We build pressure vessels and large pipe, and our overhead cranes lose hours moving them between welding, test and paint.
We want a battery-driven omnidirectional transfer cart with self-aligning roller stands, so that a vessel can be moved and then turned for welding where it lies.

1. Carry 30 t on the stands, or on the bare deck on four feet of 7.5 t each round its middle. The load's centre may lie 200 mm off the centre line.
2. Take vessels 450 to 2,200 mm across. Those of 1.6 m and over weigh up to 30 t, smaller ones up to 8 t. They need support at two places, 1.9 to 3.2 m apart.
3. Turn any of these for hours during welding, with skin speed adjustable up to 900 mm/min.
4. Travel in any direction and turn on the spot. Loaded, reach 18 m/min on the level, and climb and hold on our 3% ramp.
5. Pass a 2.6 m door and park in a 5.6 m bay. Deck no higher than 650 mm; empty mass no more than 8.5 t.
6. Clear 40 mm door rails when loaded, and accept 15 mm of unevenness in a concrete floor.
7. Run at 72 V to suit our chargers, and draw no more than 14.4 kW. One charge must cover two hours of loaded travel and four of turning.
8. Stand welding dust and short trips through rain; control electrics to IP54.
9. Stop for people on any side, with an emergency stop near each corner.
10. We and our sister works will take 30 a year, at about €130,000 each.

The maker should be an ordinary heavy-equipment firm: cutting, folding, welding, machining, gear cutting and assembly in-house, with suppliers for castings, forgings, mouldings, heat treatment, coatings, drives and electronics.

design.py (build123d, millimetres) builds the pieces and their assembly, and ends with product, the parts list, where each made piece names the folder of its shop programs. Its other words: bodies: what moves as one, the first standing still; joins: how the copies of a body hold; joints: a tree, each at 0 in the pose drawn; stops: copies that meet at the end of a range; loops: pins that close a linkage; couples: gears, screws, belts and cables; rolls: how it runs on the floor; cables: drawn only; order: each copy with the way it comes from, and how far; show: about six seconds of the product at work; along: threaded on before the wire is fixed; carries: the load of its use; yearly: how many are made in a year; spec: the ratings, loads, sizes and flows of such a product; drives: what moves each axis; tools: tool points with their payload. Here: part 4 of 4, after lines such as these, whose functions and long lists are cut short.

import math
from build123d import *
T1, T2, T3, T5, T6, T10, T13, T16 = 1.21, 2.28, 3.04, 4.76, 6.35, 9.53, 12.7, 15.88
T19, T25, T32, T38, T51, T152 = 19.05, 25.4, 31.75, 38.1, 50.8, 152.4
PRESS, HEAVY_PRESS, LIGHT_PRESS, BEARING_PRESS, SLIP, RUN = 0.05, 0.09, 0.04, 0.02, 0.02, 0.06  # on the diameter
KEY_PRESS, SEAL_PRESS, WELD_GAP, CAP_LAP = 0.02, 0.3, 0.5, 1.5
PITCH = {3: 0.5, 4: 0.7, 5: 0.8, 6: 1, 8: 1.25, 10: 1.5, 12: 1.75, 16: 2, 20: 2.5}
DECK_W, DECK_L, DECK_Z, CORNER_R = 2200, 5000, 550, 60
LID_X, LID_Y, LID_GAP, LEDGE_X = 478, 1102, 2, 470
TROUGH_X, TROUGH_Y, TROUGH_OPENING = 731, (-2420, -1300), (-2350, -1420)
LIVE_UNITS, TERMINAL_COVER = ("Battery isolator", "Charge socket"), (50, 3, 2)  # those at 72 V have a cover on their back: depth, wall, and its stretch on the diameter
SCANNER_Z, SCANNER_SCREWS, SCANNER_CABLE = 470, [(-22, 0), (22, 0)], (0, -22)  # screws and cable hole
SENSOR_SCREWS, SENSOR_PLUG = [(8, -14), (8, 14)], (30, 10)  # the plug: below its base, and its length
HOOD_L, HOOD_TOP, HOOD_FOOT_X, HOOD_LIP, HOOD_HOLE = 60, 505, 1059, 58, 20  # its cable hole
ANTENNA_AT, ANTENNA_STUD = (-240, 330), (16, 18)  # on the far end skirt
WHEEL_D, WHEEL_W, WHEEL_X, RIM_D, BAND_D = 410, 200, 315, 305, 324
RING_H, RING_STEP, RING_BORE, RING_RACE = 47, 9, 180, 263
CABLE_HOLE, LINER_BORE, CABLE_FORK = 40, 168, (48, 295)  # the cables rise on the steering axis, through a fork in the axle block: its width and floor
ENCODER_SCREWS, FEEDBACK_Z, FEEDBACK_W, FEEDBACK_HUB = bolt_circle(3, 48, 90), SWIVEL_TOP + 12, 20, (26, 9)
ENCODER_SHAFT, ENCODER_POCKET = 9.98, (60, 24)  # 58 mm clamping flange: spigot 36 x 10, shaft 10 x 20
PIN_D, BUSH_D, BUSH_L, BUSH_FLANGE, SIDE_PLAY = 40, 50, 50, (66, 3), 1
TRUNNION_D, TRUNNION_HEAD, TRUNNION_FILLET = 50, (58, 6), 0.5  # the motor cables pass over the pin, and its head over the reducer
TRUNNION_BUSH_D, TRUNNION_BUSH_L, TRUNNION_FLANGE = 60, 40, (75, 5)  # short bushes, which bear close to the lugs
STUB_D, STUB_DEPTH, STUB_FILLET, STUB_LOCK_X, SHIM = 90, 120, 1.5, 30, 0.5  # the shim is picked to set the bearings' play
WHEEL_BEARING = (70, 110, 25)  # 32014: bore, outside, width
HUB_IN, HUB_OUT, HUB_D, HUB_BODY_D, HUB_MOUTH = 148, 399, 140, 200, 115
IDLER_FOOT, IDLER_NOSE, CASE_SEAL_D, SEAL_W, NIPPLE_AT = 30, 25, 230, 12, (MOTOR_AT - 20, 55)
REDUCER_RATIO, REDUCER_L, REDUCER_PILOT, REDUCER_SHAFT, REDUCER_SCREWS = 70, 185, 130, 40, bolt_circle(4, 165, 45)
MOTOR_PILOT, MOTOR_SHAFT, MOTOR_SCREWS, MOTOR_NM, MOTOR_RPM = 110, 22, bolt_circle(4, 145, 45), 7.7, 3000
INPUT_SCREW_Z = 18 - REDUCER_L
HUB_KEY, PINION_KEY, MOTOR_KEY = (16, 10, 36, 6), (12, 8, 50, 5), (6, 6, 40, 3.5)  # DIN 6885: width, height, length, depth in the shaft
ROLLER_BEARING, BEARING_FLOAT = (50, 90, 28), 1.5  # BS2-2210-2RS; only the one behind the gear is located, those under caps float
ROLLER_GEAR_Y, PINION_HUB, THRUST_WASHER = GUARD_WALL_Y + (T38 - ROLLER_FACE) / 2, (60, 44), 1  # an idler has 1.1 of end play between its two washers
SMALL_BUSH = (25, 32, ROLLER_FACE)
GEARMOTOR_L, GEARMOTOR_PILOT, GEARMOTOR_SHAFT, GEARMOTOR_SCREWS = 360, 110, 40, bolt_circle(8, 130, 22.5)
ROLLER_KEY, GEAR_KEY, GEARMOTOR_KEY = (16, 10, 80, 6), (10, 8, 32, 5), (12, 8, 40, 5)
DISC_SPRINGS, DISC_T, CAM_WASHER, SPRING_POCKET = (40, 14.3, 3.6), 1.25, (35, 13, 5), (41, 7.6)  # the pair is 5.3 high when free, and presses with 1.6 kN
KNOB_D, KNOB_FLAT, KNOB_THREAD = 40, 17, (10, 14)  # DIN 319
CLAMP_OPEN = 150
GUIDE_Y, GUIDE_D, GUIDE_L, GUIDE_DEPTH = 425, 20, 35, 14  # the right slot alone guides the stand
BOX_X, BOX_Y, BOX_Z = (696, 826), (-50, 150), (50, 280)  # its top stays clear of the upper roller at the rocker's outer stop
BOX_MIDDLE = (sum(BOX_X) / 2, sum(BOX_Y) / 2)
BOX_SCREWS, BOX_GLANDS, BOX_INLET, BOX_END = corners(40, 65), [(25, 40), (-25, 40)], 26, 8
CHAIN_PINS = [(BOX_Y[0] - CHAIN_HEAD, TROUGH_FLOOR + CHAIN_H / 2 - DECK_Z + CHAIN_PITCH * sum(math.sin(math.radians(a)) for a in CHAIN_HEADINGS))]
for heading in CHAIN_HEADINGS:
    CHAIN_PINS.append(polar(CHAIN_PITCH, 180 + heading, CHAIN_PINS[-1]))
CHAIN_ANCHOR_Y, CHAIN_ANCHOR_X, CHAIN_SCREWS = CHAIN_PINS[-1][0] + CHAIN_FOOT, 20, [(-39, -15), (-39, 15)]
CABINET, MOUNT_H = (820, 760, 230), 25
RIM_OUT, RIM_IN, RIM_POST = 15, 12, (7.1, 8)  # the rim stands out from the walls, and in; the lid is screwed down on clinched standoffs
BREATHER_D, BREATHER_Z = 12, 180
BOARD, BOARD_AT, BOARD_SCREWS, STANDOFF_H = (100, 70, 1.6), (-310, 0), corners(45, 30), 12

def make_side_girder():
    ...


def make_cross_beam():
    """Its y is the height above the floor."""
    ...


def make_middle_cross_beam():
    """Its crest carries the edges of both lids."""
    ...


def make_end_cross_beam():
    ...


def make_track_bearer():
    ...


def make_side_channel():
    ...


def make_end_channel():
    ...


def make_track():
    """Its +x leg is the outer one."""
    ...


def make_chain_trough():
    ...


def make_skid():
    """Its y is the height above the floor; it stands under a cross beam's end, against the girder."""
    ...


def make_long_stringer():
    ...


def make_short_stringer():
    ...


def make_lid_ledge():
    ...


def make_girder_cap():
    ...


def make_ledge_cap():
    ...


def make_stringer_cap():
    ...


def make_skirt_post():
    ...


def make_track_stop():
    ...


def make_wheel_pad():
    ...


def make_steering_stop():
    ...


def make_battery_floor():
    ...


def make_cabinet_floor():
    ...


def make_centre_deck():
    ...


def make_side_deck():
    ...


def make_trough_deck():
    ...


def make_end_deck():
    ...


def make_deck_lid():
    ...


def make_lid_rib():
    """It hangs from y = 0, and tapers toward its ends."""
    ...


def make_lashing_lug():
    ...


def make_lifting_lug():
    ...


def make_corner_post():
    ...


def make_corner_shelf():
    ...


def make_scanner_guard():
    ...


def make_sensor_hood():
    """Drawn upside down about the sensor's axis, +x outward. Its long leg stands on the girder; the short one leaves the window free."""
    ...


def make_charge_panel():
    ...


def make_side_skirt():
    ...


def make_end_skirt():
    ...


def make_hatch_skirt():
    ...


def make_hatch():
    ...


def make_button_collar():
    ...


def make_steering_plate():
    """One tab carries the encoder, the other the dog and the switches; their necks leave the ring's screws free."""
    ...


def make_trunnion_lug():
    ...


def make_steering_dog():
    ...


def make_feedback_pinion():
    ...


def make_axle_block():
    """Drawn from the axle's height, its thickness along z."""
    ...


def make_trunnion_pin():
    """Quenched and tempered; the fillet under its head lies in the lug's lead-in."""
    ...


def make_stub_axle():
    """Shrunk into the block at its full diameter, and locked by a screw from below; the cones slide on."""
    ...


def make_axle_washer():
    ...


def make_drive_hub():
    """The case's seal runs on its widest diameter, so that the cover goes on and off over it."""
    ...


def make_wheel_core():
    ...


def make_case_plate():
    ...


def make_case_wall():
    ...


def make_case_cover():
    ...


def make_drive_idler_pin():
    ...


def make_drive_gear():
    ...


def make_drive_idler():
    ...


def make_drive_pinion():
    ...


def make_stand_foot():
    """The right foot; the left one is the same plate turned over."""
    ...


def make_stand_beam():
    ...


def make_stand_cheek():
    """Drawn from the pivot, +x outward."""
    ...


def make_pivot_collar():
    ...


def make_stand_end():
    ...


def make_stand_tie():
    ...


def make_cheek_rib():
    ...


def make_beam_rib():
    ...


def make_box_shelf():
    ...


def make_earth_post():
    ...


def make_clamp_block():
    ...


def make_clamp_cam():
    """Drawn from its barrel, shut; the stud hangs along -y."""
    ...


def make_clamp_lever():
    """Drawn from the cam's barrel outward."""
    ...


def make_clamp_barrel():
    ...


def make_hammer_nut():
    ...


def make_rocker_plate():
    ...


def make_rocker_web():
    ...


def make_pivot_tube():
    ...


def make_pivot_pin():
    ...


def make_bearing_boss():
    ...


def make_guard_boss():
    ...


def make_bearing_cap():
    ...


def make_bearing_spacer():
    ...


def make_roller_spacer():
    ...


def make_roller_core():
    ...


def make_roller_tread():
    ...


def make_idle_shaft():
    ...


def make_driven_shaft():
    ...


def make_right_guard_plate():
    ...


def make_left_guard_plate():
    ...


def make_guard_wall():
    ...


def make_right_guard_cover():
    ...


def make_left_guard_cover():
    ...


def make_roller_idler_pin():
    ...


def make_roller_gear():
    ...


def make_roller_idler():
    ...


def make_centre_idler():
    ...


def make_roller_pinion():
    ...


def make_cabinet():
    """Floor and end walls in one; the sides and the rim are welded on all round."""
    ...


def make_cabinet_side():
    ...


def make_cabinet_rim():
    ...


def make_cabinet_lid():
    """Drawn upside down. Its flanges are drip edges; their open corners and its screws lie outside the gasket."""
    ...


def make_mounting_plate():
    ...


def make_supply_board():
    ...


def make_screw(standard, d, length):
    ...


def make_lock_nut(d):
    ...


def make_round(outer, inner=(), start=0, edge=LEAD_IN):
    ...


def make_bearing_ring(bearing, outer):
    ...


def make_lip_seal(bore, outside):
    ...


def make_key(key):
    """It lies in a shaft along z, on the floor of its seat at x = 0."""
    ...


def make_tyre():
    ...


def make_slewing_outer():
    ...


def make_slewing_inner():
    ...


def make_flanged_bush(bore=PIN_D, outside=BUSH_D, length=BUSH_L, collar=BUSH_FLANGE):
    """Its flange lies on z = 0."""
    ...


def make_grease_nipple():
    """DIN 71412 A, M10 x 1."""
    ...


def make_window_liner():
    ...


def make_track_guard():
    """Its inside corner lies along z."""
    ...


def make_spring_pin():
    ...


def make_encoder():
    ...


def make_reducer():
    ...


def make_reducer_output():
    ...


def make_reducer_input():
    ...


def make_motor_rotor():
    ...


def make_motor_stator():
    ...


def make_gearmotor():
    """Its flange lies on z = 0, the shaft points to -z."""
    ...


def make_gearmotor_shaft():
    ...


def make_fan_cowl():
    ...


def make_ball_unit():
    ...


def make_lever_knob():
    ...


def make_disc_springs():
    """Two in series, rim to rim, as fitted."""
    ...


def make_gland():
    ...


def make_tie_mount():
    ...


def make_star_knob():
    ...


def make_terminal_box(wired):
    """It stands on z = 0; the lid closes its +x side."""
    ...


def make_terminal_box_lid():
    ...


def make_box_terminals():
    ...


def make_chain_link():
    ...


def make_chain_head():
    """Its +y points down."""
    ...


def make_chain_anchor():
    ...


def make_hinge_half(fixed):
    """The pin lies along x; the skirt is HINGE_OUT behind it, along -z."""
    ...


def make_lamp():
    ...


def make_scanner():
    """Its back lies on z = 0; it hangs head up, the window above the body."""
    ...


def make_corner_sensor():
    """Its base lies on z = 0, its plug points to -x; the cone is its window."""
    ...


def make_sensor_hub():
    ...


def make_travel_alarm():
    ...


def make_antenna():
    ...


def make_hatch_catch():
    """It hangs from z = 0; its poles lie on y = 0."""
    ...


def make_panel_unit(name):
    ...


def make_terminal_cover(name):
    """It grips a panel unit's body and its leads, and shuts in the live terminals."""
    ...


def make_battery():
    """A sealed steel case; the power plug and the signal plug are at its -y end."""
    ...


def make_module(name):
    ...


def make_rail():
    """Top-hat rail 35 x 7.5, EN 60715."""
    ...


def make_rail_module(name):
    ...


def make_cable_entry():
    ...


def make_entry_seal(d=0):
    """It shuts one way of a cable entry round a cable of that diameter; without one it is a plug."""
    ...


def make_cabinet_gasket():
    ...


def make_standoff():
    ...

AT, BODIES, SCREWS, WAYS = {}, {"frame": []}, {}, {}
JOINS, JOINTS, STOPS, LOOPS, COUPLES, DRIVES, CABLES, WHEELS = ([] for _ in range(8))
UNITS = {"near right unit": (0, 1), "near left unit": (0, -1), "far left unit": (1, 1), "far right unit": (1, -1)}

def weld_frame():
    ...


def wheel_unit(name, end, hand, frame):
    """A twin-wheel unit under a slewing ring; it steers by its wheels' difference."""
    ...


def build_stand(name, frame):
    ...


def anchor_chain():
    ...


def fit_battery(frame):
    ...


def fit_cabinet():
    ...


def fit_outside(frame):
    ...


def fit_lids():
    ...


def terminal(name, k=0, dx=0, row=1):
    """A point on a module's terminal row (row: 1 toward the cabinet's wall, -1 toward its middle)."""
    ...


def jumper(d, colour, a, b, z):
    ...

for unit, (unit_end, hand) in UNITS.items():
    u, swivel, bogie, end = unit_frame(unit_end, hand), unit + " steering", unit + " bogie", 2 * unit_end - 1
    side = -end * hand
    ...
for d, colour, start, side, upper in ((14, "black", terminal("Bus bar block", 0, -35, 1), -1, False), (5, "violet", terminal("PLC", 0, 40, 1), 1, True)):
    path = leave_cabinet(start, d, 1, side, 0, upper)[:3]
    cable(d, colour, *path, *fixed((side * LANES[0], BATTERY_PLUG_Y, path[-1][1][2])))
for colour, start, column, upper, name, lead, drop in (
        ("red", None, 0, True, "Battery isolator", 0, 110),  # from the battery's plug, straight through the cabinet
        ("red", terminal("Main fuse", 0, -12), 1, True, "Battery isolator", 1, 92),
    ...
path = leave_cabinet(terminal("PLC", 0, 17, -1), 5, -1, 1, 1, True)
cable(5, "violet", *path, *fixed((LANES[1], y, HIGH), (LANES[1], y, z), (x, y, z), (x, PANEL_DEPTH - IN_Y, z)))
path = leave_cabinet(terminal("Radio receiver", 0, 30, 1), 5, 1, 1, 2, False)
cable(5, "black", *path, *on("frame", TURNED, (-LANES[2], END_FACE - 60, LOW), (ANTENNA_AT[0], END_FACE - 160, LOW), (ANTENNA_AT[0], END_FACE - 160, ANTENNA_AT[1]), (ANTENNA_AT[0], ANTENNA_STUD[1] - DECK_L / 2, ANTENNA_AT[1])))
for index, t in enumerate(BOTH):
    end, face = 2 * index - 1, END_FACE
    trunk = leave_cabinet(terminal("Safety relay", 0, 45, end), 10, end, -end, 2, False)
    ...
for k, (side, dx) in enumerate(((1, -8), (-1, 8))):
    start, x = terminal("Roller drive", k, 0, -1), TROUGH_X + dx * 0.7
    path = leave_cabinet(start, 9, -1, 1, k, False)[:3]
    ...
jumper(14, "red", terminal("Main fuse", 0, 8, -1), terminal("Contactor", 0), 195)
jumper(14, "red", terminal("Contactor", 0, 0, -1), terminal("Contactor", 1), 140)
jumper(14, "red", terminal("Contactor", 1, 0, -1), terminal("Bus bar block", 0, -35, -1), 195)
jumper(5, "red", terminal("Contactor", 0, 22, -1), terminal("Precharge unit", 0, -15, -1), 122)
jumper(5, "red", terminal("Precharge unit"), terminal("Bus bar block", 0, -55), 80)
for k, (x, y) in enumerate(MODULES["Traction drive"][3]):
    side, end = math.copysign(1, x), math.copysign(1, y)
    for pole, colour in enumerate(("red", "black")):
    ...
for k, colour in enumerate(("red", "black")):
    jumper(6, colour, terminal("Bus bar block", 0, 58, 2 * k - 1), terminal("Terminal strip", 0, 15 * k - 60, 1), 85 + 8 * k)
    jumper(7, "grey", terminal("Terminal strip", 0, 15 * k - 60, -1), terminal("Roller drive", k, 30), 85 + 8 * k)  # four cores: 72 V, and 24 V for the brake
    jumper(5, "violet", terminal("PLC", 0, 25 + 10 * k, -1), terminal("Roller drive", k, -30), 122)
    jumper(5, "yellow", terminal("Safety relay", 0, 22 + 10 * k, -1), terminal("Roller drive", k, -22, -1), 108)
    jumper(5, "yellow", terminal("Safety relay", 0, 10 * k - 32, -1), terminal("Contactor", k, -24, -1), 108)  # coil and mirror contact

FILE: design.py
jumper(6, "red", terminal("Main fuse", 0, -12, -1), terminal("Converter", 0, 12), 210)
jumper(6, "black", terminal("Bus bar block", 0, -18), terminal("Converter", 0, -12), 100)
jumper(6, "blue", terminal("Converter", 0, -30, -1), terminal("Supply board", row=-1), 100)
jumper(7, "blue", terminal("Converter", 0, 0, -1), terminal("Terminal strip", 0, -20), 130)
for k, name in enumerate(("PLC", "Safety relay", "Radio receiver")):
    jumper(5, "blue", terminal("Supply board", k), terminal(name, 0, -22), 112 + 6 * k)  # two cores
jumper(5, "yellow", terminal("Safety relay", 0, -35), terminal("Precharge unit", 0, 15, -1), 108)
jumper(5, "yellow", terminal("Radio receiver", 0, 10), terminal("Safety relay", 0, 28), 108)  # the remote's stop, two channels
jumper(5, "violet", terminal("Safety relay", 0, -48), terminal("PLC", 0, 25), 108)
jumper(5, "violet", terminal("Radio receiver", 0, 0, -1), terminal("PLC", 0, 70, -1), 128)


# ---------------------------------------------------------------- order of assembly
ORDER, FRAME = weld_frame()
for unit, (unit_end, unit_hand) in UNITS.items():
    ORDER += wheel_unit(unit, unit_end, unit_hand, FRAME)
ORDER += fit_cabinet() + fit_battery(FRAME) + fit_outside(FRAME) + fit_lids()
ORDER += anchor_chain() + build_stand("near", FRAME) + build_stand("far", FRAME)


# ================================================================ what each piece is
YELLOW, GREY, BLUE, WHITE, BLACK = "#f5bd08 paint", "#828a95 paint", "#0b3fb4 paint", "#e6e8ec paint", "blackened steel"
S355, S235, DC01, C45, CRMO, CASE_STEEL = "structural steel S355", "mild steel S235", "steel DC01", "steel C45", "alloy steel 42CrMo4", "case-hardening steel 16MnCr5"
MADE = [
    (S355, YELLOW, "Side girder, Cross beam, Middle cross beam, End cross beam, Track bearer, Side channel, End channel, Track, Chain trough, Long stringer, Short stringer, Lid ledge, Skirt post, Track stop, Skid, "
                   "Girder cap, Ledge cap, Stringer cap, Wheel pad, Steering stop, Centre deck, Side deck, Trough deck, End deck, Deck lid, Lid rib, Lashing lug, Lifting lug"),
    (S235, YELLOW, "Battery floor, Cabinet floor, Corner post, Corner shelf, Scanner guard, Sensor hood, Charge panel"),
    (DC01, YELLOW, "Hatch"),
    (S235, GREY, "Side skirt, End skirt, Hatch skirt"),
    ("acetal (POM)", "black plastic", "Button collar"),
    (S355, "dark grey paint", "Steering plate, Steering dog, Trunnion lug, Axle block, Case plate, Case wall, Case cover"),
    (CRMO, "steel", "Trunnion pin, Stub axle, Drive idler pin, Roller idler pin, Clamp barrel"),
    (C45, "steel", "Feedback pinion, Drive hub, Idle shaft, Driven shaft, Bearing spacer, Roller spacer"),
    (C45, "zinc steel", "Clamp lever"),
    ("ductile iron", "dark grey paint", "Wheel core"),
    (CASE_STEEL, "steel", "Drive gear, Drive idler, Drive pinion, Roller gear, Roller idler, Centre idler, Roller pinion"),
    (S355, BLUE, "Stand foot, Stand beam, Stand cheek, Pivot collar, Stand end, Stand tie, Cheek rib, Beam rib, Box shelf, Rocker plate, Rocker web, Pivot tube, Bearing boss, Guard boss, Roller core"),
    (S235, WHITE, "Right guard plate, Left guard plate, Guard wall, Right guard cover, Left guard cover"),
    (S235, BLACK, "Axle washer, Earth post, Clamp block, Bearing cap"),
    (CRMO, BLACK, "Pivot pin, Clamp cam"),
    (S355, "zinc steel", "Hammer nut"),
    ("rubber", "#f0e47c rubber", "Roller tread"),  # cast polyurethane, 95 Shore A
    (DC01, "light grey paint", "Cabinet, Cabinet side, Cabinet rim, Cabinet lid"),
    (S235, "zinc steel", "Mounting plate"),
    ("FR4", "green", "Supply board"),
]


def threads(d, spots, z0, z1, male=False, pitch=None):
    return [{"male": male, "d": d, "pitch": pitch or PITCH[d], "from": [x, y, z0], "to": [x, y, z1]} for x, y in spots]


def box_thread(d, pitch, x, z, end):
    y = BOX_Y[1] - BOX_MIDDLE[1]
    return {"male": False, "d": d, "pitch": pitch, "from": [x, end * y, z], "to": [x, end * (y - BOX_END), z]}


def bought(name, finish, material, grams, tapped=None):
    return {"bought": name, "finish": finish, "material": material, "grams": grams, **({"threads": tapped} if tapped else {})}


AXIS = [(0, 0)]
MOTOR = "servo motor 130 frame 72 V 2.4 kW 7.7 N m 3000 rpm, with 24 V spring-applied brake 4 N m and encoder"
REDUCER = "planetary reducer 142 frame 70:1, 650 N m, 1300 peak, shaft 40 x 56"
GEARMOTOR = "brushless planetary geared motor 72 V 0.37 kW, 767:1, 1.83 rpm, 650 N m, 1050 peak, with 24 V brake"
ENCODER = "absolute encoder 58 mm multiturn 24 V CANopen"
CHAIN = "cable drag chain 38 x 48, pitch 55, R90, with reverse-bend links and end brackets"
TYRE = "press-on polyurethane tyre 410 x 200 on a steel band, 12 in bore, 93 Shore A, 7200 kg"
BOX = "steel terminal box with lid and terminals"
HINGE = "weld-on hinge 40 mm with captive pin"
INLET_THREADS = [box_thread(5, PITCH[5], TROUGH_X - BOX_MIDDLE[0] - v, CHAIN_PINS[0][1] - BOX_Z[0] + u, -1) for u, v in CHAIN_SCREWS]
GLAND_THREADS = [box_thread(16, 1.5, x, z, 1) for x, z in BOX_GLANDS]
BOUGHT = {
    "Geared slewing ring": bought("four-point slewing ring bearing 180 x 354, sealed, external gear m3 z116", "steel", "steel", 13300),
    "Geared ring race": bought("four-point slewing ring bearing 180 x 354, sealed, external gear m3 z116", "steel", "steel", 9900),
    "Proximity switch": bought("inductive proximity switch M12 24 V, 4 mm range, normally closed", "nickel", "brass", 40, threads(12, AXIS, 0, -70, True, 1)),
    "Switch nut": {"bought": "ISO4035 M12x1"},
    "Steering encoder": bought(ENCODER, "aluminium", "aluminium", 300, threads(4, ENCODER_SCREWS, 0, -12)),
    "Encoder shaft": bought(ENCODER, "steel", "steel", 50),
    "Bush": bought("self-lubricating bronze bush 40x50x50", "bronze", "bronze", 310),
    "Flanged bush": bought("self-lubricating flanged bronze bush 40x50x50, flange 66x3", "bronze", "bronze", 340),
    "Trunnion bush": bought("self-lubricating flanged bronze bush 50x60x40, flange 75x5", "bronze", "bronze", 365),
    "Small bush": bought("self-lubricating bronze bush 25x32x35", "bronze", "bronze", 100),
    "Thrust washer": bought("bronze thrust washer 25x42x1", "bronze", "bronze", 8),
    "Reducer": bought(REDUCER, "#8a1c1c paint", "steel", 14500, threads(10, REDUCER_SCREWS, 0, -22) + threads(8, MOTOR_SCREWS, -REDUCER_L, 20 - REDUCER_L)),
    "Reducer output": bought(REDUCER, "steel", "steel", 2500),
    "Reducer input": bought(REDUCER, "steel", "steel", 1000, [{"male": False, "d": 8, "pitch": PITCH[8], "from": [0, 25, INPUT_SCREW_Z], "to": [0, MOTOR_SHAFT / 2, INPUT_SCREW_Z]}]),
    "Traction motor": bought(MOTOR, "aluminium", "aluminium", 8500),
    "Motor rotor": bought(MOTOR, "steel", "steel", 3500),
    "Motor brake": bought(MOTOR, "black paint", "steel", 2200),
    "Motor encoder": bought(MOTOR, "black plastic", "PA6", 250),
    "Pinion key": bought("parallel key DIN 6885 A 12x8x50", "steel", "steel", 36),
    "Hub key": bought("parallel key DIN 6885 A 16x10x36", "steel", "steel", 41),
    "Roller key": bought("parallel key DIN 6885 A 16x10x80", "steel", "steel", 96),
    "Gear key": bought("parallel key DIN 6885 A 10x8x32", "steel", "steel", 19),
    "Gearmotor key": bought("parallel key DIN 6885 A 12x8x40", "steel", "steel", 28),
    "Axle shim": bought("shim washer 17x66x0.5", "steel", "steel", 13),
    "Wheel bearing inner ring": bought("taper roller bearing 32014 70x110x25", "steel", "steel", 560),
    "Wheel bearing outer ring": bought("taper roller bearing 32014 70x110x25", "steel", "steel", 280),
    "Roller bearing inner ring": bought("sealed spherical roller bearing BS2-2210-2RS 50x90x28", "steel", "steel", 410),
    "Roller bearing outer ring": bought("sealed spherical roller bearing BS2-2210-2RS 50x90x28", "steel", "steel", 290),
    "Hub seal": bought("radial shaft seal NBR 90x115x12", "black rubber", "rubber NBR", 70),
    "Case seal": bought("radial shaft seal NBR 200x230x12", "black rubber", "rubber NBR", 190),
    "Grease nipple": bought("grease nipple DIN 71412 A M10x1", "zinc steel", "steel", 7, threads(10, AXIS, 0, -5.5, True, 1)),
    "Hub cap": bought("bore end cap 110x12", "black paint", "steel", 110),
    "Tyre": bought(TYRE, "#d98a1e rubber", "polyurethane rubber", 11300),
    "Tyre band": bought(TYRE, "black paint", "steel", 14700),
    "Gearmotor": bought(GEARMOTOR, "silver paint", "cast iron", 23000, threads(8, GEARMOTOR_SCREWS, 0, 16)),
    "Gearmotor shaft": bought(GEARMOTOR, "steel", "steel", 1900),
    "Fan cowl": bought(GEARMOTOR, "black paint", "steel", 500),
    "Guide pin": {"bought": "ISO2338 20x35"},
    "Spring pin": bought("slotted spring pin ISO 8752 8x75, heavy duty", "zinc steel", "spring steel", 17),
    "Lock nut": {"bought": "ISO4035 M16", "finish": BLACK},
    "Ball unit": bought("spring-loaded ball transfer unit 40 mm, 180 kg", "steel", "steel", 340),
    "Disc springs": bought("pair of disc springs DIN 2093 40x14.3x1.25, in series, free height 5.3", BLACK, "spring steel", 22),
    "Cam washer": bought("self-lubricating graphite-bronze thrust washer 13x35x5", "bronze", "bronze", 34),
    "Lever knob": bought("ball knob DIN 319 E 40 M10, with steel insert", "#e8442c plastic", "bakelite", 50, threads(KNOB_THREAD[0], AXIS, 3 - KNOB_FLAT, 3 + KNOB_THREAD[1] - KNOB_FLAT)),
    "Star knob": bought("star knob screw M10x25", "black plastic", "PA6", 70, threads(10, AXIS, 0, -25, True)),
    "Terminal box": bought(BOX, WHITE, "steel", 2800, threads(6, BOX_SCREWS, 0, 10) + INLET_THREADS + GLAND_THREADS),
    "Terminal box lid": bought(BOX, WHITE, "steel", 700),
    "Box terminals": bought(BOX, "grey plastic", "PA6", 150),
    "Box grommet": bought("rubber cable grommet sleeve 21 x 27", "black rubber", "rubber NBR", 3),
    "Cable gland": {"bought": "GLAND M16", "finish": "black plastic"},
    "Tie mount": bought("adhesive cable tie mount with tie", "black plastic", "PA6", 3),
    "Pendant box": bought("steel stowage box with lid", WHITE, "steel", 2800, threads(6, BOX_SCREWS, 0, 10)),
    "Pendant box lid": bought("steel stowage box with lid", WHITE, "steel", 700),
    "Chain link": bought(CHAIN, "black plastic", "PA6", 45),
    "Chain head": bought(CHAIN, "black plastic", "PA6", 40),
    "Chain anchor": bought(CHAIN, "black plastic", "PA6", 40),
    "Battery": bought("sealed LiFePO4 traction battery 73.6 V 205 Ah 15.1 kWh in a steel case, with BMS protection and thermistors, 250 A fuse, contactor and service plug", "dark grey paint", "steel", 165000),
    "Battery isolator": bought("lockable main disconnect switch 96 V 250 A", "red plastic", "PA6", 450),
    "Rubber mount": bought("rubber buffer mount 40x25 M8", "black rubber", "rubber NR", 80, threads(8, AXIS, 0, -9, True) + threads(8, AXIS, MOUNT_H, MOUNT_H - 13)),
    "Rim standoff": {"bought": "STANDOFF M5x8"},
    "Cabinet gasket": bought("self-adhesive closed-cell EPDM foam strip 12 x 8", "black rubber", "foam", 45),
    "Breather": bought("pressure-equalising membrane plug M12x1.5, IP67", "black plastic", "PA6", 3, threads(BREATHER_D, AXIS, 0, -10, True, 1.5)),
    "Breather nut": {"bought": "ISO4035 M12x1.5"},
    "Grommet": bought("rubber cable grommet sleeve 36 x 41", "black rubber", "rubber NBR", 15),
    "Pad liner": bought("rubber cable grommet sleeve 168 x 181", "black rubber", "rubber NBR", 160),
    "Window liner": bought("rubber edge grommet strip 25 x 3.5", "black rubber", "rubber EPDM", 55),
    "Hood grommet": bought("rubber cable grommet sleeve 16 x 20", "black rubber", "rubber NBR", 1),
    "Track guard": bought("self-adhesive rubber corner guard 25 x 25 x 2", "black rubber", "rubber EPDM", 16),
    "Cable entry": bought("cable entry grommet plate, 12 ways, IP65", "black rubber", "rubber EPDM", 70),
    **{f"Entry seal {d}": bought(f"slit grommet insert for a {d} mm cable", "grey rubber", "rubber EPDM", 2) for d in sorted(set(WAYS.values()))},
    "Entry plug": bought("blind grommet insert", "grey rubber", "rubber EPDM", 2),
    "Traction drive": bought("two-axis servo drive 72 V 2 x 50 A, 100 A peak, CANopen, with brake outputs and safe torque off", "aluminium", "aluminium", 2900),
    "Roller drive": bought("brushless motor drive 72 V 15 A with brake output and safe torque off", "black paint", "aluminium", 600),
    "Converter": bought("DC-DC converter 72 V to 24 V 400 W, fused", "aluminium", "aluminium", 1100),
    "Bus bar block": bought("two-pole distribution block 250 A, with a 100 A fuse in each outlet", "grey plastic", "PA6", 900),
    "Precharge unit": bought("precharge resistor 47 ohm 100 W with relay, coil 24 V", "aluminium", "aluminium", 400),
    "Contactor": bought("DC contactor 80 V 250 A, coil 24 V, with mirror contact", "black plastic", "PA6", 900),
    "Main fuse": bought("three-way fuse holder: 200 A traction, 63 A charging, 10 A converter", "white plastic", "PA6", 350),
    "Rail": bought("top-hat rail EN 60715 35x7.5", "zinc steel", "steel", 170),
    "PLC": bought("PLC 24 V with CANopen", "dark grey plastic", "ABS", 500),
    "Safety relay": bought("programmable safety relay 24 V, 20 inputs, 8 safe outputs, CANopen", "yellow plastic", "PA6", 600),
    "Radio receiver": bought("radio remote receiver 24 V, with two-channel stop contacts", "orange plastic", "ABS", 300),
    "Antenna": bought("puck antenna 433 MHz, M16 stud", "black plastic", "ABS", 60, threads(ANTENNA_STUD[0], AXIS, 0, -ANTENNA_STUD[1], True, 1.5)),
    "Antenna nut": {"bought": "ISO4035 M16x1.5"},
    "Terminal strip": bought("fused rail terminals 32 A", "grey plastic", "PA6", 250),
    "Standoff": bought("hexagon standoff M3x12, male and female", "brass", "brass", 3, threads(3, AXIS, 0, -4, True) + threads(3, AXIS, STANDOFF_H, STANDOFF_H - 8)),
    "Charge socket": bought("battery charge socket 80 V 80 A, with pilot contacts", "black plastic", "PA6", 350),
    **{name + " cover": bought(f"push-on insulating terminal cover for the {name.lower()}, with lead holes", "black rubber", "rubber EPDM", 50) for name in LIVE_UNITS},
    "Key switch": bought("key switch 24 V", "chrome", "zinc", 90),
    "Charge gauge": bought("battery gauge 52 mm, 24 V, reads the BMS by CAN", "black plastic", "ABS", 100),
    "Lamp": bought("LED lamp 24 V 3 W, M20 neck", "white plastic", "PC", 70, threads(20, AXIS, 0, -22, True, 1.5)),
    "Scanner": bought("laser obstacle scanner 24 V, 0.3 to 3 m", "#20242e plastic", "PC", 250, threads(5, SCANNER_SCREWS, 0, 10)),
    "Corner sensor": bought("laser corner sensor 24 V, 270 degrees, fields to 4 m", "black plastic", "PC", 200, threads(5, SENSOR_SCREWS, 0, 10)),
    "Sensor hub": bought("sensor distribution box, 8 x M12", "yellow plastic", "PA6", 300),
    "Travel alarm": bought("travel alarm sounder 24 V 2.5 W, 97 dB(A) at 1 m, IP67, with M12 lead", "black plastic", "PA6", 200),
    "Stop button": bought("emergency stop button 22 mm, two normally closed contacts, M12 plug", "red plastic", "PA6", 60, threads(22, AXIS, 0, -18, True, 1.5)),
    "Hinge pin half": bought(HINGE, YELLOW, "steel", 12),
    "Hinge eye half": bought(HINGE, YELLOW, "steel", 14),
    "Magnet": {"bought": "MAGNET 12x3"},
    "Hatch catch": bought("magnetic catch 40 x 20 x 12, 40 N", YELLOW, "steel", 45),
}

if __name__ == "__main__":
    def copies(name, shape=None):
        shape = shape or make_screw(*SCREWS[name])
        return [where * shape for where in AT[name]]

    assembly = Compound(children=[
        *copies("Side girder", make_side_girder()),  # Side girder
        *copies("Cross beam", make_cross_beam()),  # Cross beam
        *copies("Middle cross beam", make_middle_cross_beam()),  # Middle cross beam
        *copies("End cross beam", make_end_cross_beam()),  # End cross beam
        *copies("Wheel pad", make_wheel_pad()),  # Wheel pad
        *copies("Steering stop", make_steering_stop()),  # Steering stop
        *copies("Cabinet floor", make_cabinet_floor()),  # Cabinet floor
        *copies("Track bearer", make_track_bearer()),  # Track bearer
        *copies("Battery floor", make_battery_floor()),  # Battery floor
        *copies("Track", make_track()),  # Track
        *copies("Long stringer", make_long_stringer()),  # Long stringer
        *copies("Lid ledge", make_lid_ledge()),  # Lid ledge
        *copies("Short stringer", make_short_stringer()),  # Short stringer
        *copies("Chain trough", make_chain_trough()),  # Chain trough

        *copies("Track stop", make_track_stop()),  # Track stop
        *copies("Skid", make_skid()),  # Skid
        *copies("Girder cap", make_girder_cap()),  # Girder cap
        *copies("Ledge cap", make_ledge_cap()),  # Ledge cap
        *copies("Stringer cap", make_stringer_cap()),  # Stringer cap
        *copies("Side channel", make_side_channel()),  # Side channel
        *copies("End channel", make_end_channel()),  # End channel
        *copies("Skirt post", make_skirt_post()),  # Skirt post
        *copies("Charge panel", make_charge_panel()),  # Charge panel
        *copies("Scanner guard", make_scanner_guard()),  # Scanner guard
        *copies("Sensor hood", make_sensor_hood()),  # Sensor hood
        *copies("Corner shelf", make_corner_shelf()),  # Corner shelf
        *copies("Corner post", make_corner_post()),  # Corner post
        *copies("Lashing lug", make_lashing_lug()),  # Lashing lug
        *copies("Lifting lug", make_lifting_lug()),  # Lifting lug
        *copies("End deck", make_end_deck()),  # End deck
        *copies("Centre deck", make_centre_deck()),  # Centre deck
        *copies("Trough deck", make_trough_deck()),  # Trough deck
        *copies("Side deck", make_side_deck()),  # Side deck
        *copies("Steering plate", make_steering_plate()),  # Steering plate
        *copies("Trunnion lug", make_trunnion_lug()),  # Trunnion lug
        *copies("Steering dog", make_steering_dog()),  # Steering dog
        *copies("Feedback pinion", make_feedback_pinion()),  # Feedback pinion
        *copies("Axle block", make_axle_block()),  # Axle block
        *copies("Stub axle", make_stub_axle()),  # Stub axle
        *copies("Case plate", make_case_plate()),  # Case plate
        *copies("Drive pinion", make_drive_pinion()),  # Drive pinion
        *copies("Drive idler pin", make_drive_idler_pin()),  # Drive idler pin
        *copies("Drive idler", make_drive_idler()),  # Drive idler
        *copies("Case wall", make_case_wall()),  # Case wall
        *copies("Drive hub", make_drive_hub()),  # Drive hub
        *copies("Case cover", make_case_cover()),  # Case cover
        *copies("Drive gear", make_drive_gear()),  # Drive gear
        *copies("Axle washer", make_axle_washer()),  # Axle washer
        *copies("Wheel core", make_wheel_core()),  # Wheel core
        *copies("Trunnion pin", make_trunnion_pin()),  # Trunnion pin
        *copies("Cabinet", make_cabinet()),  # Cabinet
        *copies("Cabinet side", make_cabinet_side()),  # Cabinet side
        *copies("Cabinet rim", make_cabinet_rim()),  # Cabinet rim
        *copies("Mounting plate", make_mounting_plate()),  # Mounting plate
        *copies("Supply board", make_supply_board()),  # Supply board
        *copies("Cabinet lid", make_cabinet_lid()),  # Cabinet lid
        *copies("Hatch skirt", make_hatch_skirt()),  # Hatch skirt
        *copies("Hatch", make_hatch()),  # Hatch
        *copies("Side skirt", make_side_skirt()),  # Side skirt
        *copies("Button collar", make_button_collar()),  # Button collar
        *copies("End skirt", make_end_skirt()),  # End skirt
        *copies("Deck lid", make_deck_lid()),  # Deck lid
        *copies("Lid rib", make_lid_rib()),  # Lid rib
        *copies("Stand foot", make_stand_foot()),  # Stand foot
        *copies("Stand beam", make_stand_beam()),  # Stand beam
        *copies("Stand cheek", make_stand_cheek()),  # Stand cheek
        *copies("Stand end", make_stand_end()),  # Stand end
        *copies("Stand tie", make_stand_tie()),  # Stand tie
        *copies("Beam rib", make_beam_rib()),  # Beam rib
        *copies("Cheek rib", make_cheek_rib()),  # Cheek rib
        *copies("Pivot collar", make_pivot_collar()),  # Pivot collar
        *copies("Box shelf", make_box_shelf()),  # Box shelf
        *copies("Earth post", make_earth_post()),  # Earth post
        *copies("Clamp block", make_clamp_block()),  # Clamp block
        *copies("Hammer nut", make_hammer_nut()),  # Hammer nut
        *copies("Rocker plate", make_rocker_plate()),  # Rocker plate
        *copies("Pivot tube", make_pivot_tube()),  # Pivot tube
        *copies("Rocker web", make_rocker_web()),  # Rocker web
        *copies("Bearing boss", make_bearing_boss()),  # Bearing boss
        *copies("Guard boss", make_guard_boss()),  # Guard boss
        *copies("Roller core", make_roller_core()),  # Roller core
        *copies("Roller tread", make_roller_tread()),  # Roller tread
        *copies("Driven shaft", make_driven_shaft()),  # Driven shaft
        *copies("Roller spacer", make_roller_spacer()),  # Roller spacer
        *copies("Bearing cap", make_bearing_cap()),  # Bearing cap
        *copies("Bearing spacer", make_bearing_spacer()),  # Bearing spacer
        *copies("Right guard plate", make_right_guard_plate()),  # Right guard plate
        *copies("Roller gear", make_roller_gear()),  # Roller gear
        *copies("Roller idler pin", make_roller_idler_pin()),  # Roller idler pin
        *copies("Centre idler", make_centre_idler()),  # Centre idler
        *copies("Roller idler", make_roller_idler()),  # Roller idler
        *copies("Guard wall", make_guard_wall()),  # Guard wall
        *copies("Right guard cover", make_right_guard_cover()),  # Right guard cover
        *copies("Roller pinion", make_roller_pinion()),  # Roller pinion
        *copies("Pivot pin", make_pivot_pin()),  # Pivot pin
        *copies("Left guard plate", make_left_guard_plate()),  # Left guard plate
        *copies("Left guard cover", make_left_guard_cover()),  # Left guard cover
        *copies("Clamp cam", make_clamp_cam()),  # Clamp cam
        *copies("Clamp barrel", make_clamp_barrel()),  # Clamp barrel
        *copies("Clamp lever", make_clamp_lever()),  # Clamp lever
        *copies("Idle shaft", make_idle_shaft()),  # Idle shaft
        *copies("Geared slewing ring", make_slewing_outer()),  # Geared slewing ring
        *copies("Geared ring race", make_slewing_inner()),  # Geared ring race
        *copies("Grommet", make_round([(CABLE_HOLE + 1, T32 - 1)], [(CABLE_HOLE - 4, T32 - 1)], start=1)),  # Grommet
        *copies("Pad liner", make_round([(RING_BORE + 1, T38)], [(LINER_BORE, T38)], edge=2.5)),  # Pad liner
        *copies("Window liner", make_window_liner()),  # Window liner
        *copies("Track guard", make_track_guard()),  # Track guard
        *copies("Hood grommet", make_round([(HOOD_HOLE + SEAL_PRESS, T5)], [(HOOD_HOLE - 4, T5)])),  # Hood grommet
        *copies("Proximity switch", make_round([(10, -70), (12, 0)], start=-75)),  # Proximity switch
        *copies("Switch nut", make_lock_nut(12)),  # Switch nut
        *copies("Steering encoder", make_encoder()),  # Steering encoder
        *copies("Encoder shaft", make_round([(ENCODER_SHAFT, 30)], start=-29.9)),  # Encoder shaft
        *copies("Bush", make_round([(BUSH_D + PRESS, BUSH_L)], [(PIN_D, BUSH_L)])),  # Bush
        *copies("Flanged bush", make_flanged_bush()),  # Flanged bush
        *copies("Trunnion bush", make_flanged_bush(TRUNNION_D, TRUNNION_BUSH_D, TRUNNION_BUSH_L, TRUNNION_FLANGE)),  # Trunnion bush
        *copies("Reducer", make_reducer()),  # Reducer
        *copies("Reducer output", make_reducer_output()),  # Reducer output
        *copies("Reducer input", make_reducer_input()),  # Reducer input
        *copies("Pinion key", make_key(PINION_KEY)),  # Pinion key
        *copies("Wheel bearing inner ring", make_bearing_ring(WHEEL_BEARING, False)),  # Wheel bearing inner ring
        *copies("Wheel bearing outer ring", make_bearing_ring(WHEEL_BEARING, True)),  # Wheel bearing outer ring
        *copies("Hub seal", make_lip_seal(STUB_D - RUN, HUB_MOUTH)),  # Hub seal
        *copies("Case seal", make_lip_seal(HUB_BODY_D, CASE_SEAL_D)),  # Case seal
        *copies("Grease nipple", make_grease_nipple()),  # Grease nipple
        *copies("Hub key", make_key(HUB_KEY)),  # Hub key
        *copies("Axle shim", make_round([(66, SHIM)], [(17, SHIM)], edge=0)),  # Axle shim
        *copies("Hub cap", make_round([(WHEEL_BEARING[1], 0)], [(WHEEL_BEARING[1] - 6, -3), (0, 0)], start=-SEAL_W)),  # Hub cap
        *copies("Tyre band", make_round([(BAND_D, WHEEL_W / 2)], [(RIM_D, WHEEL_W / 2)], start=-WHEEL_W / 2)),  # Tyre band
        *copies("Tyre", make_tyre()),  # Tyre
        *copies("Traction motor", make_motor_stator()),  # Traction motor
        *copies("Motor rotor", make_motor_rotor()),  # Motor rotor
        *copies("Motor brake", make_round([(115, -165)], [(MOTOR_SHAFT + 0.1, -165)], start=-215, edge=2)),  # Motor brake
        *copies("Motor encoder", make_round([(80, -215)], [(0, -232), (MOTOR_SHAFT + 0.1, -215)], start=-245, edge=2)),  # Motor encoder
        *copies("Rubber mount", make_round([(8, 0), (40, MOUNT_H)], [(0, MOUNT_H - 13), (8, MOUNT_H)], start=-9)),  # Rubber mount
        *copies("Rim standoff", make_round([RIM_POST], [(5, RIM_POST[1])], edge=0)),  # Rim standoff
        *copies("Cabinet gasket", make_cabinet_gasket()),  # Cabinet gasket
        *copies("Breather", make_round([(BREATHER_D, 0), (17, 7)], start=-10)),  # Breather
        *copies("Breather nut", make_lock_nut(BREATHER_D)),  # Breather nut
        *copies("Cable entry", make_cable_entry()),  # Cable entry
        *copies("Entry seal 5", make_entry_seal(5)),  # Entry seal 5
        *copies("Entry seal 6", make_entry_seal(6)),  # Entry seal 6
        *copies("Entry seal 7", make_entry_seal(7)),  # Entry seal 7
        *copies("Entry seal 8", make_entry_seal(8)),  # Entry seal 8
        *copies("Entry seal 9", make_entry_seal(9)),  # Entry seal 9
        *copies("Entry seal 10", make_entry_seal(10)),  # Entry seal 10
        *copies("Entry seal 14", make_entry_seal(14)),  # Entry seal 14
        *copies("Entry seal 15", make_entry_seal(15)),  # Entry seal 15
        *copies("Entry plug", make_entry_seal()),  # Entry plug
        *copies("Traction drive", make_module("Traction drive")),  # Traction drive
        *copies("Roller drive", make_module("Roller drive")),  # Roller drive
        *copies("Converter", make_module("Converter")),  # Converter
        *copies("Bus bar block", make_module("Bus bar block")),  # Bus bar block
        *copies("Contactor", make_module("Contactor")),  # Contactor
        *copies("Precharge unit", make_module("Precharge unit")),  # Precharge unit
        *copies("Main fuse", make_module("Main fuse")),  # Main fuse
        *copies("Rail", make_rail()),  # Rail
        *copies("PLC", make_rail_module("PLC")),  # PLC
        *copies("Safety relay", make_rail_module("Safety relay")),  # Safety relay
        *copies("Radio receiver", make_rail_module("Radio receiver")),  # Radio receiver
        *copies("Terminal strip", make_rail_module("Terminal strip")),  # Terminal strip
        *copies("Standoff", make_standoff()),  # Standoff
        *copies("Battery", make_battery()),  # Battery
        *copies("Charge socket", make_panel_unit("Charge socket")),  # Charge socket
        *copies("Key switch", make_panel_unit("Key switch")),  # Key switch
        *copies("Charge gauge", make_panel_unit("Charge gauge")),  # Charge gauge
        *copies("Battery isolator", make_panel_unit("Battery isolator")),  # Battery isolator
        *copies("Battery isolator cover", make_terminal_cover("Battery isolator")),  # Battery isolator cover
        *copies("Charge socket cover", make_terminal_cover("Charge socket")),  # Charge socket cover
        *copies("Antenna", make_antenna()),  # Antenna
        *copies("Antenna nut", make_lock_nut(ANTENNA_STUD[0])),  # Antenna nut
        *copies("Lamp", make_lamp()),  # Lamp
        *copies("Scanner", make_scanner()),  # Scanner
        *copies("Sensor hub", make_sensor_hub()),  # Sensor hub
        *copies("Travel alarm", make_travel_alarm()),  # Travel alarm
        *copies("Corner sensor", make_corner_sensor()),  # Corner sensor
        *copies("Hinge pin half", make_hinge_half(True)),  # Hinge pin half
        *copies("Hinge eye half", make_hinge_half(False)),  # Hinge eye half
        *copies("Magnet", make_round([(12, 3)], edge=0)),  # Magnet
        *copies("Hatch catch", make_hatch_catch()),  # Hatch catch
        *copies("Stop button", make_round([(20, -18), (22, 0), (30, 10), (42, 24)], start=-70, edge=1.5)),  # Stop button
        *copies("Chain anchor", make_chain_anchor()),  # Chain anchor
        *copies("Chain link", make_chain_link()),  # Chain link
        *copies("Guide pin", make_round([(GUIDE_D, GUIDE_L)], edge=2)),  # Guide pin
        *copies("Spring pin", make_spring_pin()),  # Spring pin
        *copies("Terminal box", make_terminal_box(True)),  # Terminal box
        *copies("Terminal box lid", make_terminal_box_lid()),  # Terminal box lid
        *copies("Box terminals", make_box_terminals()),  # Box terminals
        *copies("Box grommet", make_round([(BOX_INLET + 1, BOX_END)], [(21, BOX_END)])),  # Box grommet
        *copies("Cable gland", make_gland()),  # Cable gland
        *copies("Tie mount", make_tie_mount()),  # Tie mount
        *copies("Star knob", make_star_knob()),  # Star knob
        *copies("Ball unit", make_ball_unit()),  # Ball unit
        *copies("Disc springs", make_disc_springs()),  # Disc springs
        *copies("Cam washer", make_round([CAM_WASHER[::2]], [CAM_WASHER[1:]])),  # Cam washer
        *copies("Lock nut", make_lock_nut(16)),  # Lock nut
        *copies("Roller key", make_key(ROLLER_KEY)),  # Roller key
        *copies("Roller bearing inner ring", make_bearing_ring(ROLLER_BEARING, False)),  # Roller bearing inner ring
        *copies("Roller bearing outer ring", make_bearing_ring(ROLLER_BEARING, True)),  # Roller bearing outer ring
        *copies("Gear key", make_key(GEAR_KEY)),  # Gear key
        *copies("Thrust washer", make_round([(42, THRUST_WASHER)], [(SMALL_BUSH[0] + 0.2, THRUST_WASHER)], edge=0)),  # Thrust washer
        *copies("Small bush", make_round([(SMALL_BUSH[1] + PRESS, SMALL_BUSH[2])], [(SMALL_BUSH[0], SMALL_BUSH[2])])),  # Small bush
        *copies("Gearmotor", make_gearmotor()),  # Gearmotor
        *copies("Gearmotor shaft", make_gearmotor_shaft()),  # Gearmotor shaft
        *copies("Fan cowl", make_fan_cowl()),  # Fan cowl
        *copies("Gearmotor key", make_key(GEARMOTOR_KEY)),  # Gearmotor key
        *copies("Lever knob", make_lever_knob()),  # Lever knob
        *copies("Chain head", make_chain_head()),  # Chain head
        *copies("Pendant box", make_terminal_box(False)),  # Pendant box
        *copies("Pendant box lid", make_terminal_box_lid()),  # Pendant box lid
        *copies("Button screw M5x6"),  # Button screw M5x6
        *copies("Button screw M5x10"),  # Button screw M5x10
        *copies("Button screw M5x12"),  # Button screw M5x12
        *copies("Button screw M6x12"),  # Button screw M6x12
        *copies("Button screw M6x16"),  # Button screw M6x16
        *copies("Cap screw M10x16"),  # Cap screw M10x16
        *copies("Cap screw M12x45"),  # Cap screw M12x45
        *copies("Cap screw M16x50"),  # Cap screw M16x50
        *copies("Cap screw M3x8"),  # Cap screw M3x8
        *copies("Cap screw M4x14"),  # Cap screw M4x14
        *copies("Cap screw M5x10"),  # Cap screw M5x10
        *copies("Cap screw M5x12"),  # Cap screw M5x12
        *copies("Cap screw M5x16"),  # Cap screw M5x16
        *copies("Cap screw M5x20"),  # Cap screw M5x20
        *copies("Cap screw M6x12"),  # Cap screw M6x12
        *copies("Cap screw M6x16"),  # Cap screw M6x16
        *copies("Cap screw M8x20"),  # Cap screw M8x20
        *copies("Cap screw M8x30"),  # Cap screw M8x30
        *copies("Cap screw M8x65"),  # Cap screw M8x65
        *copies("Countersunk screw M10x35"),  # Countersunk screw M10x35
        *copies("Countersunk screw M12x40"),  # Countersunk screw M12x40
        *copies("Countersunk screw M6x20"),  # Countersunk screw M6x20
        *copies("Countersunk screw M6x60"),  # Countersunk screw M6x60
        *copies("Countersunk screw M8x25"),  # Countersunk screw M8x25
        *copies("Countersunk screw M8x80"),  # Countersunk screw M8x80
        *copies("Rest bolt M16x100"),  # Rest bolt M16x100
        *copies("Set screw M4x8"),  # Set screw M4x8
        *copies("Set screw M8x12"),  # Set screw M8x12
        *copies("Set screw M8x25"),  # Set screw M8x25
        *copies("Set screw M12x12"),  # Set screw M12x12
        *copies("Stud M12x145"),  # Stud M12x145
        *copies("Stud M12x30"),  # Stud M12x30
    ])

# Supply rails
#   72 V: battery 205 Ah, with its own fuse and contactor -> isolator behind the hatch -> 200 A main fuse -> two contactors in series -> bus bar block; 50 mm2 leads.
#         Neither pole touches the frame. The precharge unit bridges the second contactor, and fills the drives before it closes.
#         Four two-axis traction drives (39 A rated, 78 A peak a motor, 100 A fuses, orange 3 x 10 mm2 motor cables); through the fused terminals two roller drives (7 A each).
#         30 t up a 3% slope takes 100 A; the PLC holds the drives together to 13.9 kW and 200 A.
#         The charge socket (63 A) and the converter (10 A) have fuses of their own, between isolator and contactors.
#   24 V: converter 16 A, turned on by the key switch -> supply board -> PLC, safety relay and radio receiver; -> fused terminals -> logic and brake outputs of all six drives.
#         Blue and grey cables carry both poles.
# Loads and inputs
#   Each traction motor's brake and encoder: its unit's drive, by the green cable through the slewing ring.
#   Steering encoders, and each unit's two proximity switches in series: PLC, by the grey cables through the slewing rings.
#   Roller gearmotors with their brakes and Hall sensors: roller drives, by trough, chain and terminal box.
#   Lamps, travel alarms, scanners, corner sensors and stop buttons: the sensor hub of their end, then the yellow trunk to the safety relay.
#   One of its outputs sounds both alarms before the brakes lift, during travel, and on the remote's horn button.
#   The safety relay mutes the fields that point away from the travel, and passes the warning fields to the PLC, which slows down.
#   A stop button, a stop field, the remote's stop or lost link, or a plug in the charge socket takes the torque off all six drives and opens both contactors; the brakes fall in.
#   The relay doesn't reset while a contactor's mirror contact shows it welded. Violet cables are CAN with 24 V: PLC to drives, safety relay, receiver, charge gauge and the battery's BMS.
#   Radio receiver: the antenna on the far end skirt, by a coaxial lead.
product = {
    "name": "30 t omnidirectional transfer cart with self-aligning roller stands",
    "yearly": 30,
    "pieces": {
        **{name: {"folder": name.lower().replace(" ", "_"), "material": material, "finish": finish} for material, finish, names in MADE for name in names.split(", ")},
        **BOUGHT,
        **{name: {"bought": f"{standard} M{d}x{length}", "finish": BLACK if standard in ("ISO4762", "ISO4017") else "zinc steel"} for name, (standard, d, length) in SCREWS.items()},
    },
    "bodies": BODIES,
    "joins": JOINS,
    "joints": JOINTS,
    "stops": STOPS,
    "loops": LOOPS,
    "couples": COUPLES,
    "drives": DRIVES,  # the steering axes have no motors: each unit's two wheel drives turn it, at 15 degrees a second and 3.9 kN m
    "rolls": {"along": [0, 1, 0], "wheels": WHEELS},
    "cables": CABLES,
    "order": list(ORDER),
    "tools": [{"on": "Deck lid-1", "at": [0, -LID_GAP, DECK_Z], "payload_kg": 30000}],  # the load lies on the rollers, or without the stands round the deck's middle
    "carries": [{"on": [f"Roller tread-{k + 1}" for k in range(8)], "newtons": 294000}],
    "show": [
        {"move": {"roll": 1200}, "seconds": 1.5},
        {"move": {unit + " steering": 90 for unit in UNITS}, "seconds": 1},
        {"move": {**{unit + " steering": 0 for unit in UNITS}, **{j["name"]: CLAMP_OPEN for j in JOINTS if j["name"].endswith("clamp")}}, "seconds": 1},
        {"move": {"near stand": 700, "far stand": 700}, "seconds": 1.2},
        {"move": {**{j["name"]: 0 for j in JOINTS if j["name"].endswith("clamp")}, **{j["name"]: 20 for j in JOINTS if j["name"].endswith("rocker")}}, "seconds": 1},
        {"move": {j["name"]: 360 for j in JOINTS if j["name"].endswith("lower roller") or j["name"].startswith("far") and j["name"].endswith("roller")}, "seconds": 2, "steady": True},
    ],
    "spec": {"size": [None, DECK_L, None], "grams": 7400000, "volts": 72, "watts": 14400,
             "loads": [{"on": "Deck lid-2", "newtons": 73500, "way": [0, 0, -1], "at": [0, LID_Y / 2, DECK_Z]}]},  # one of four feet of a 30 t load
}
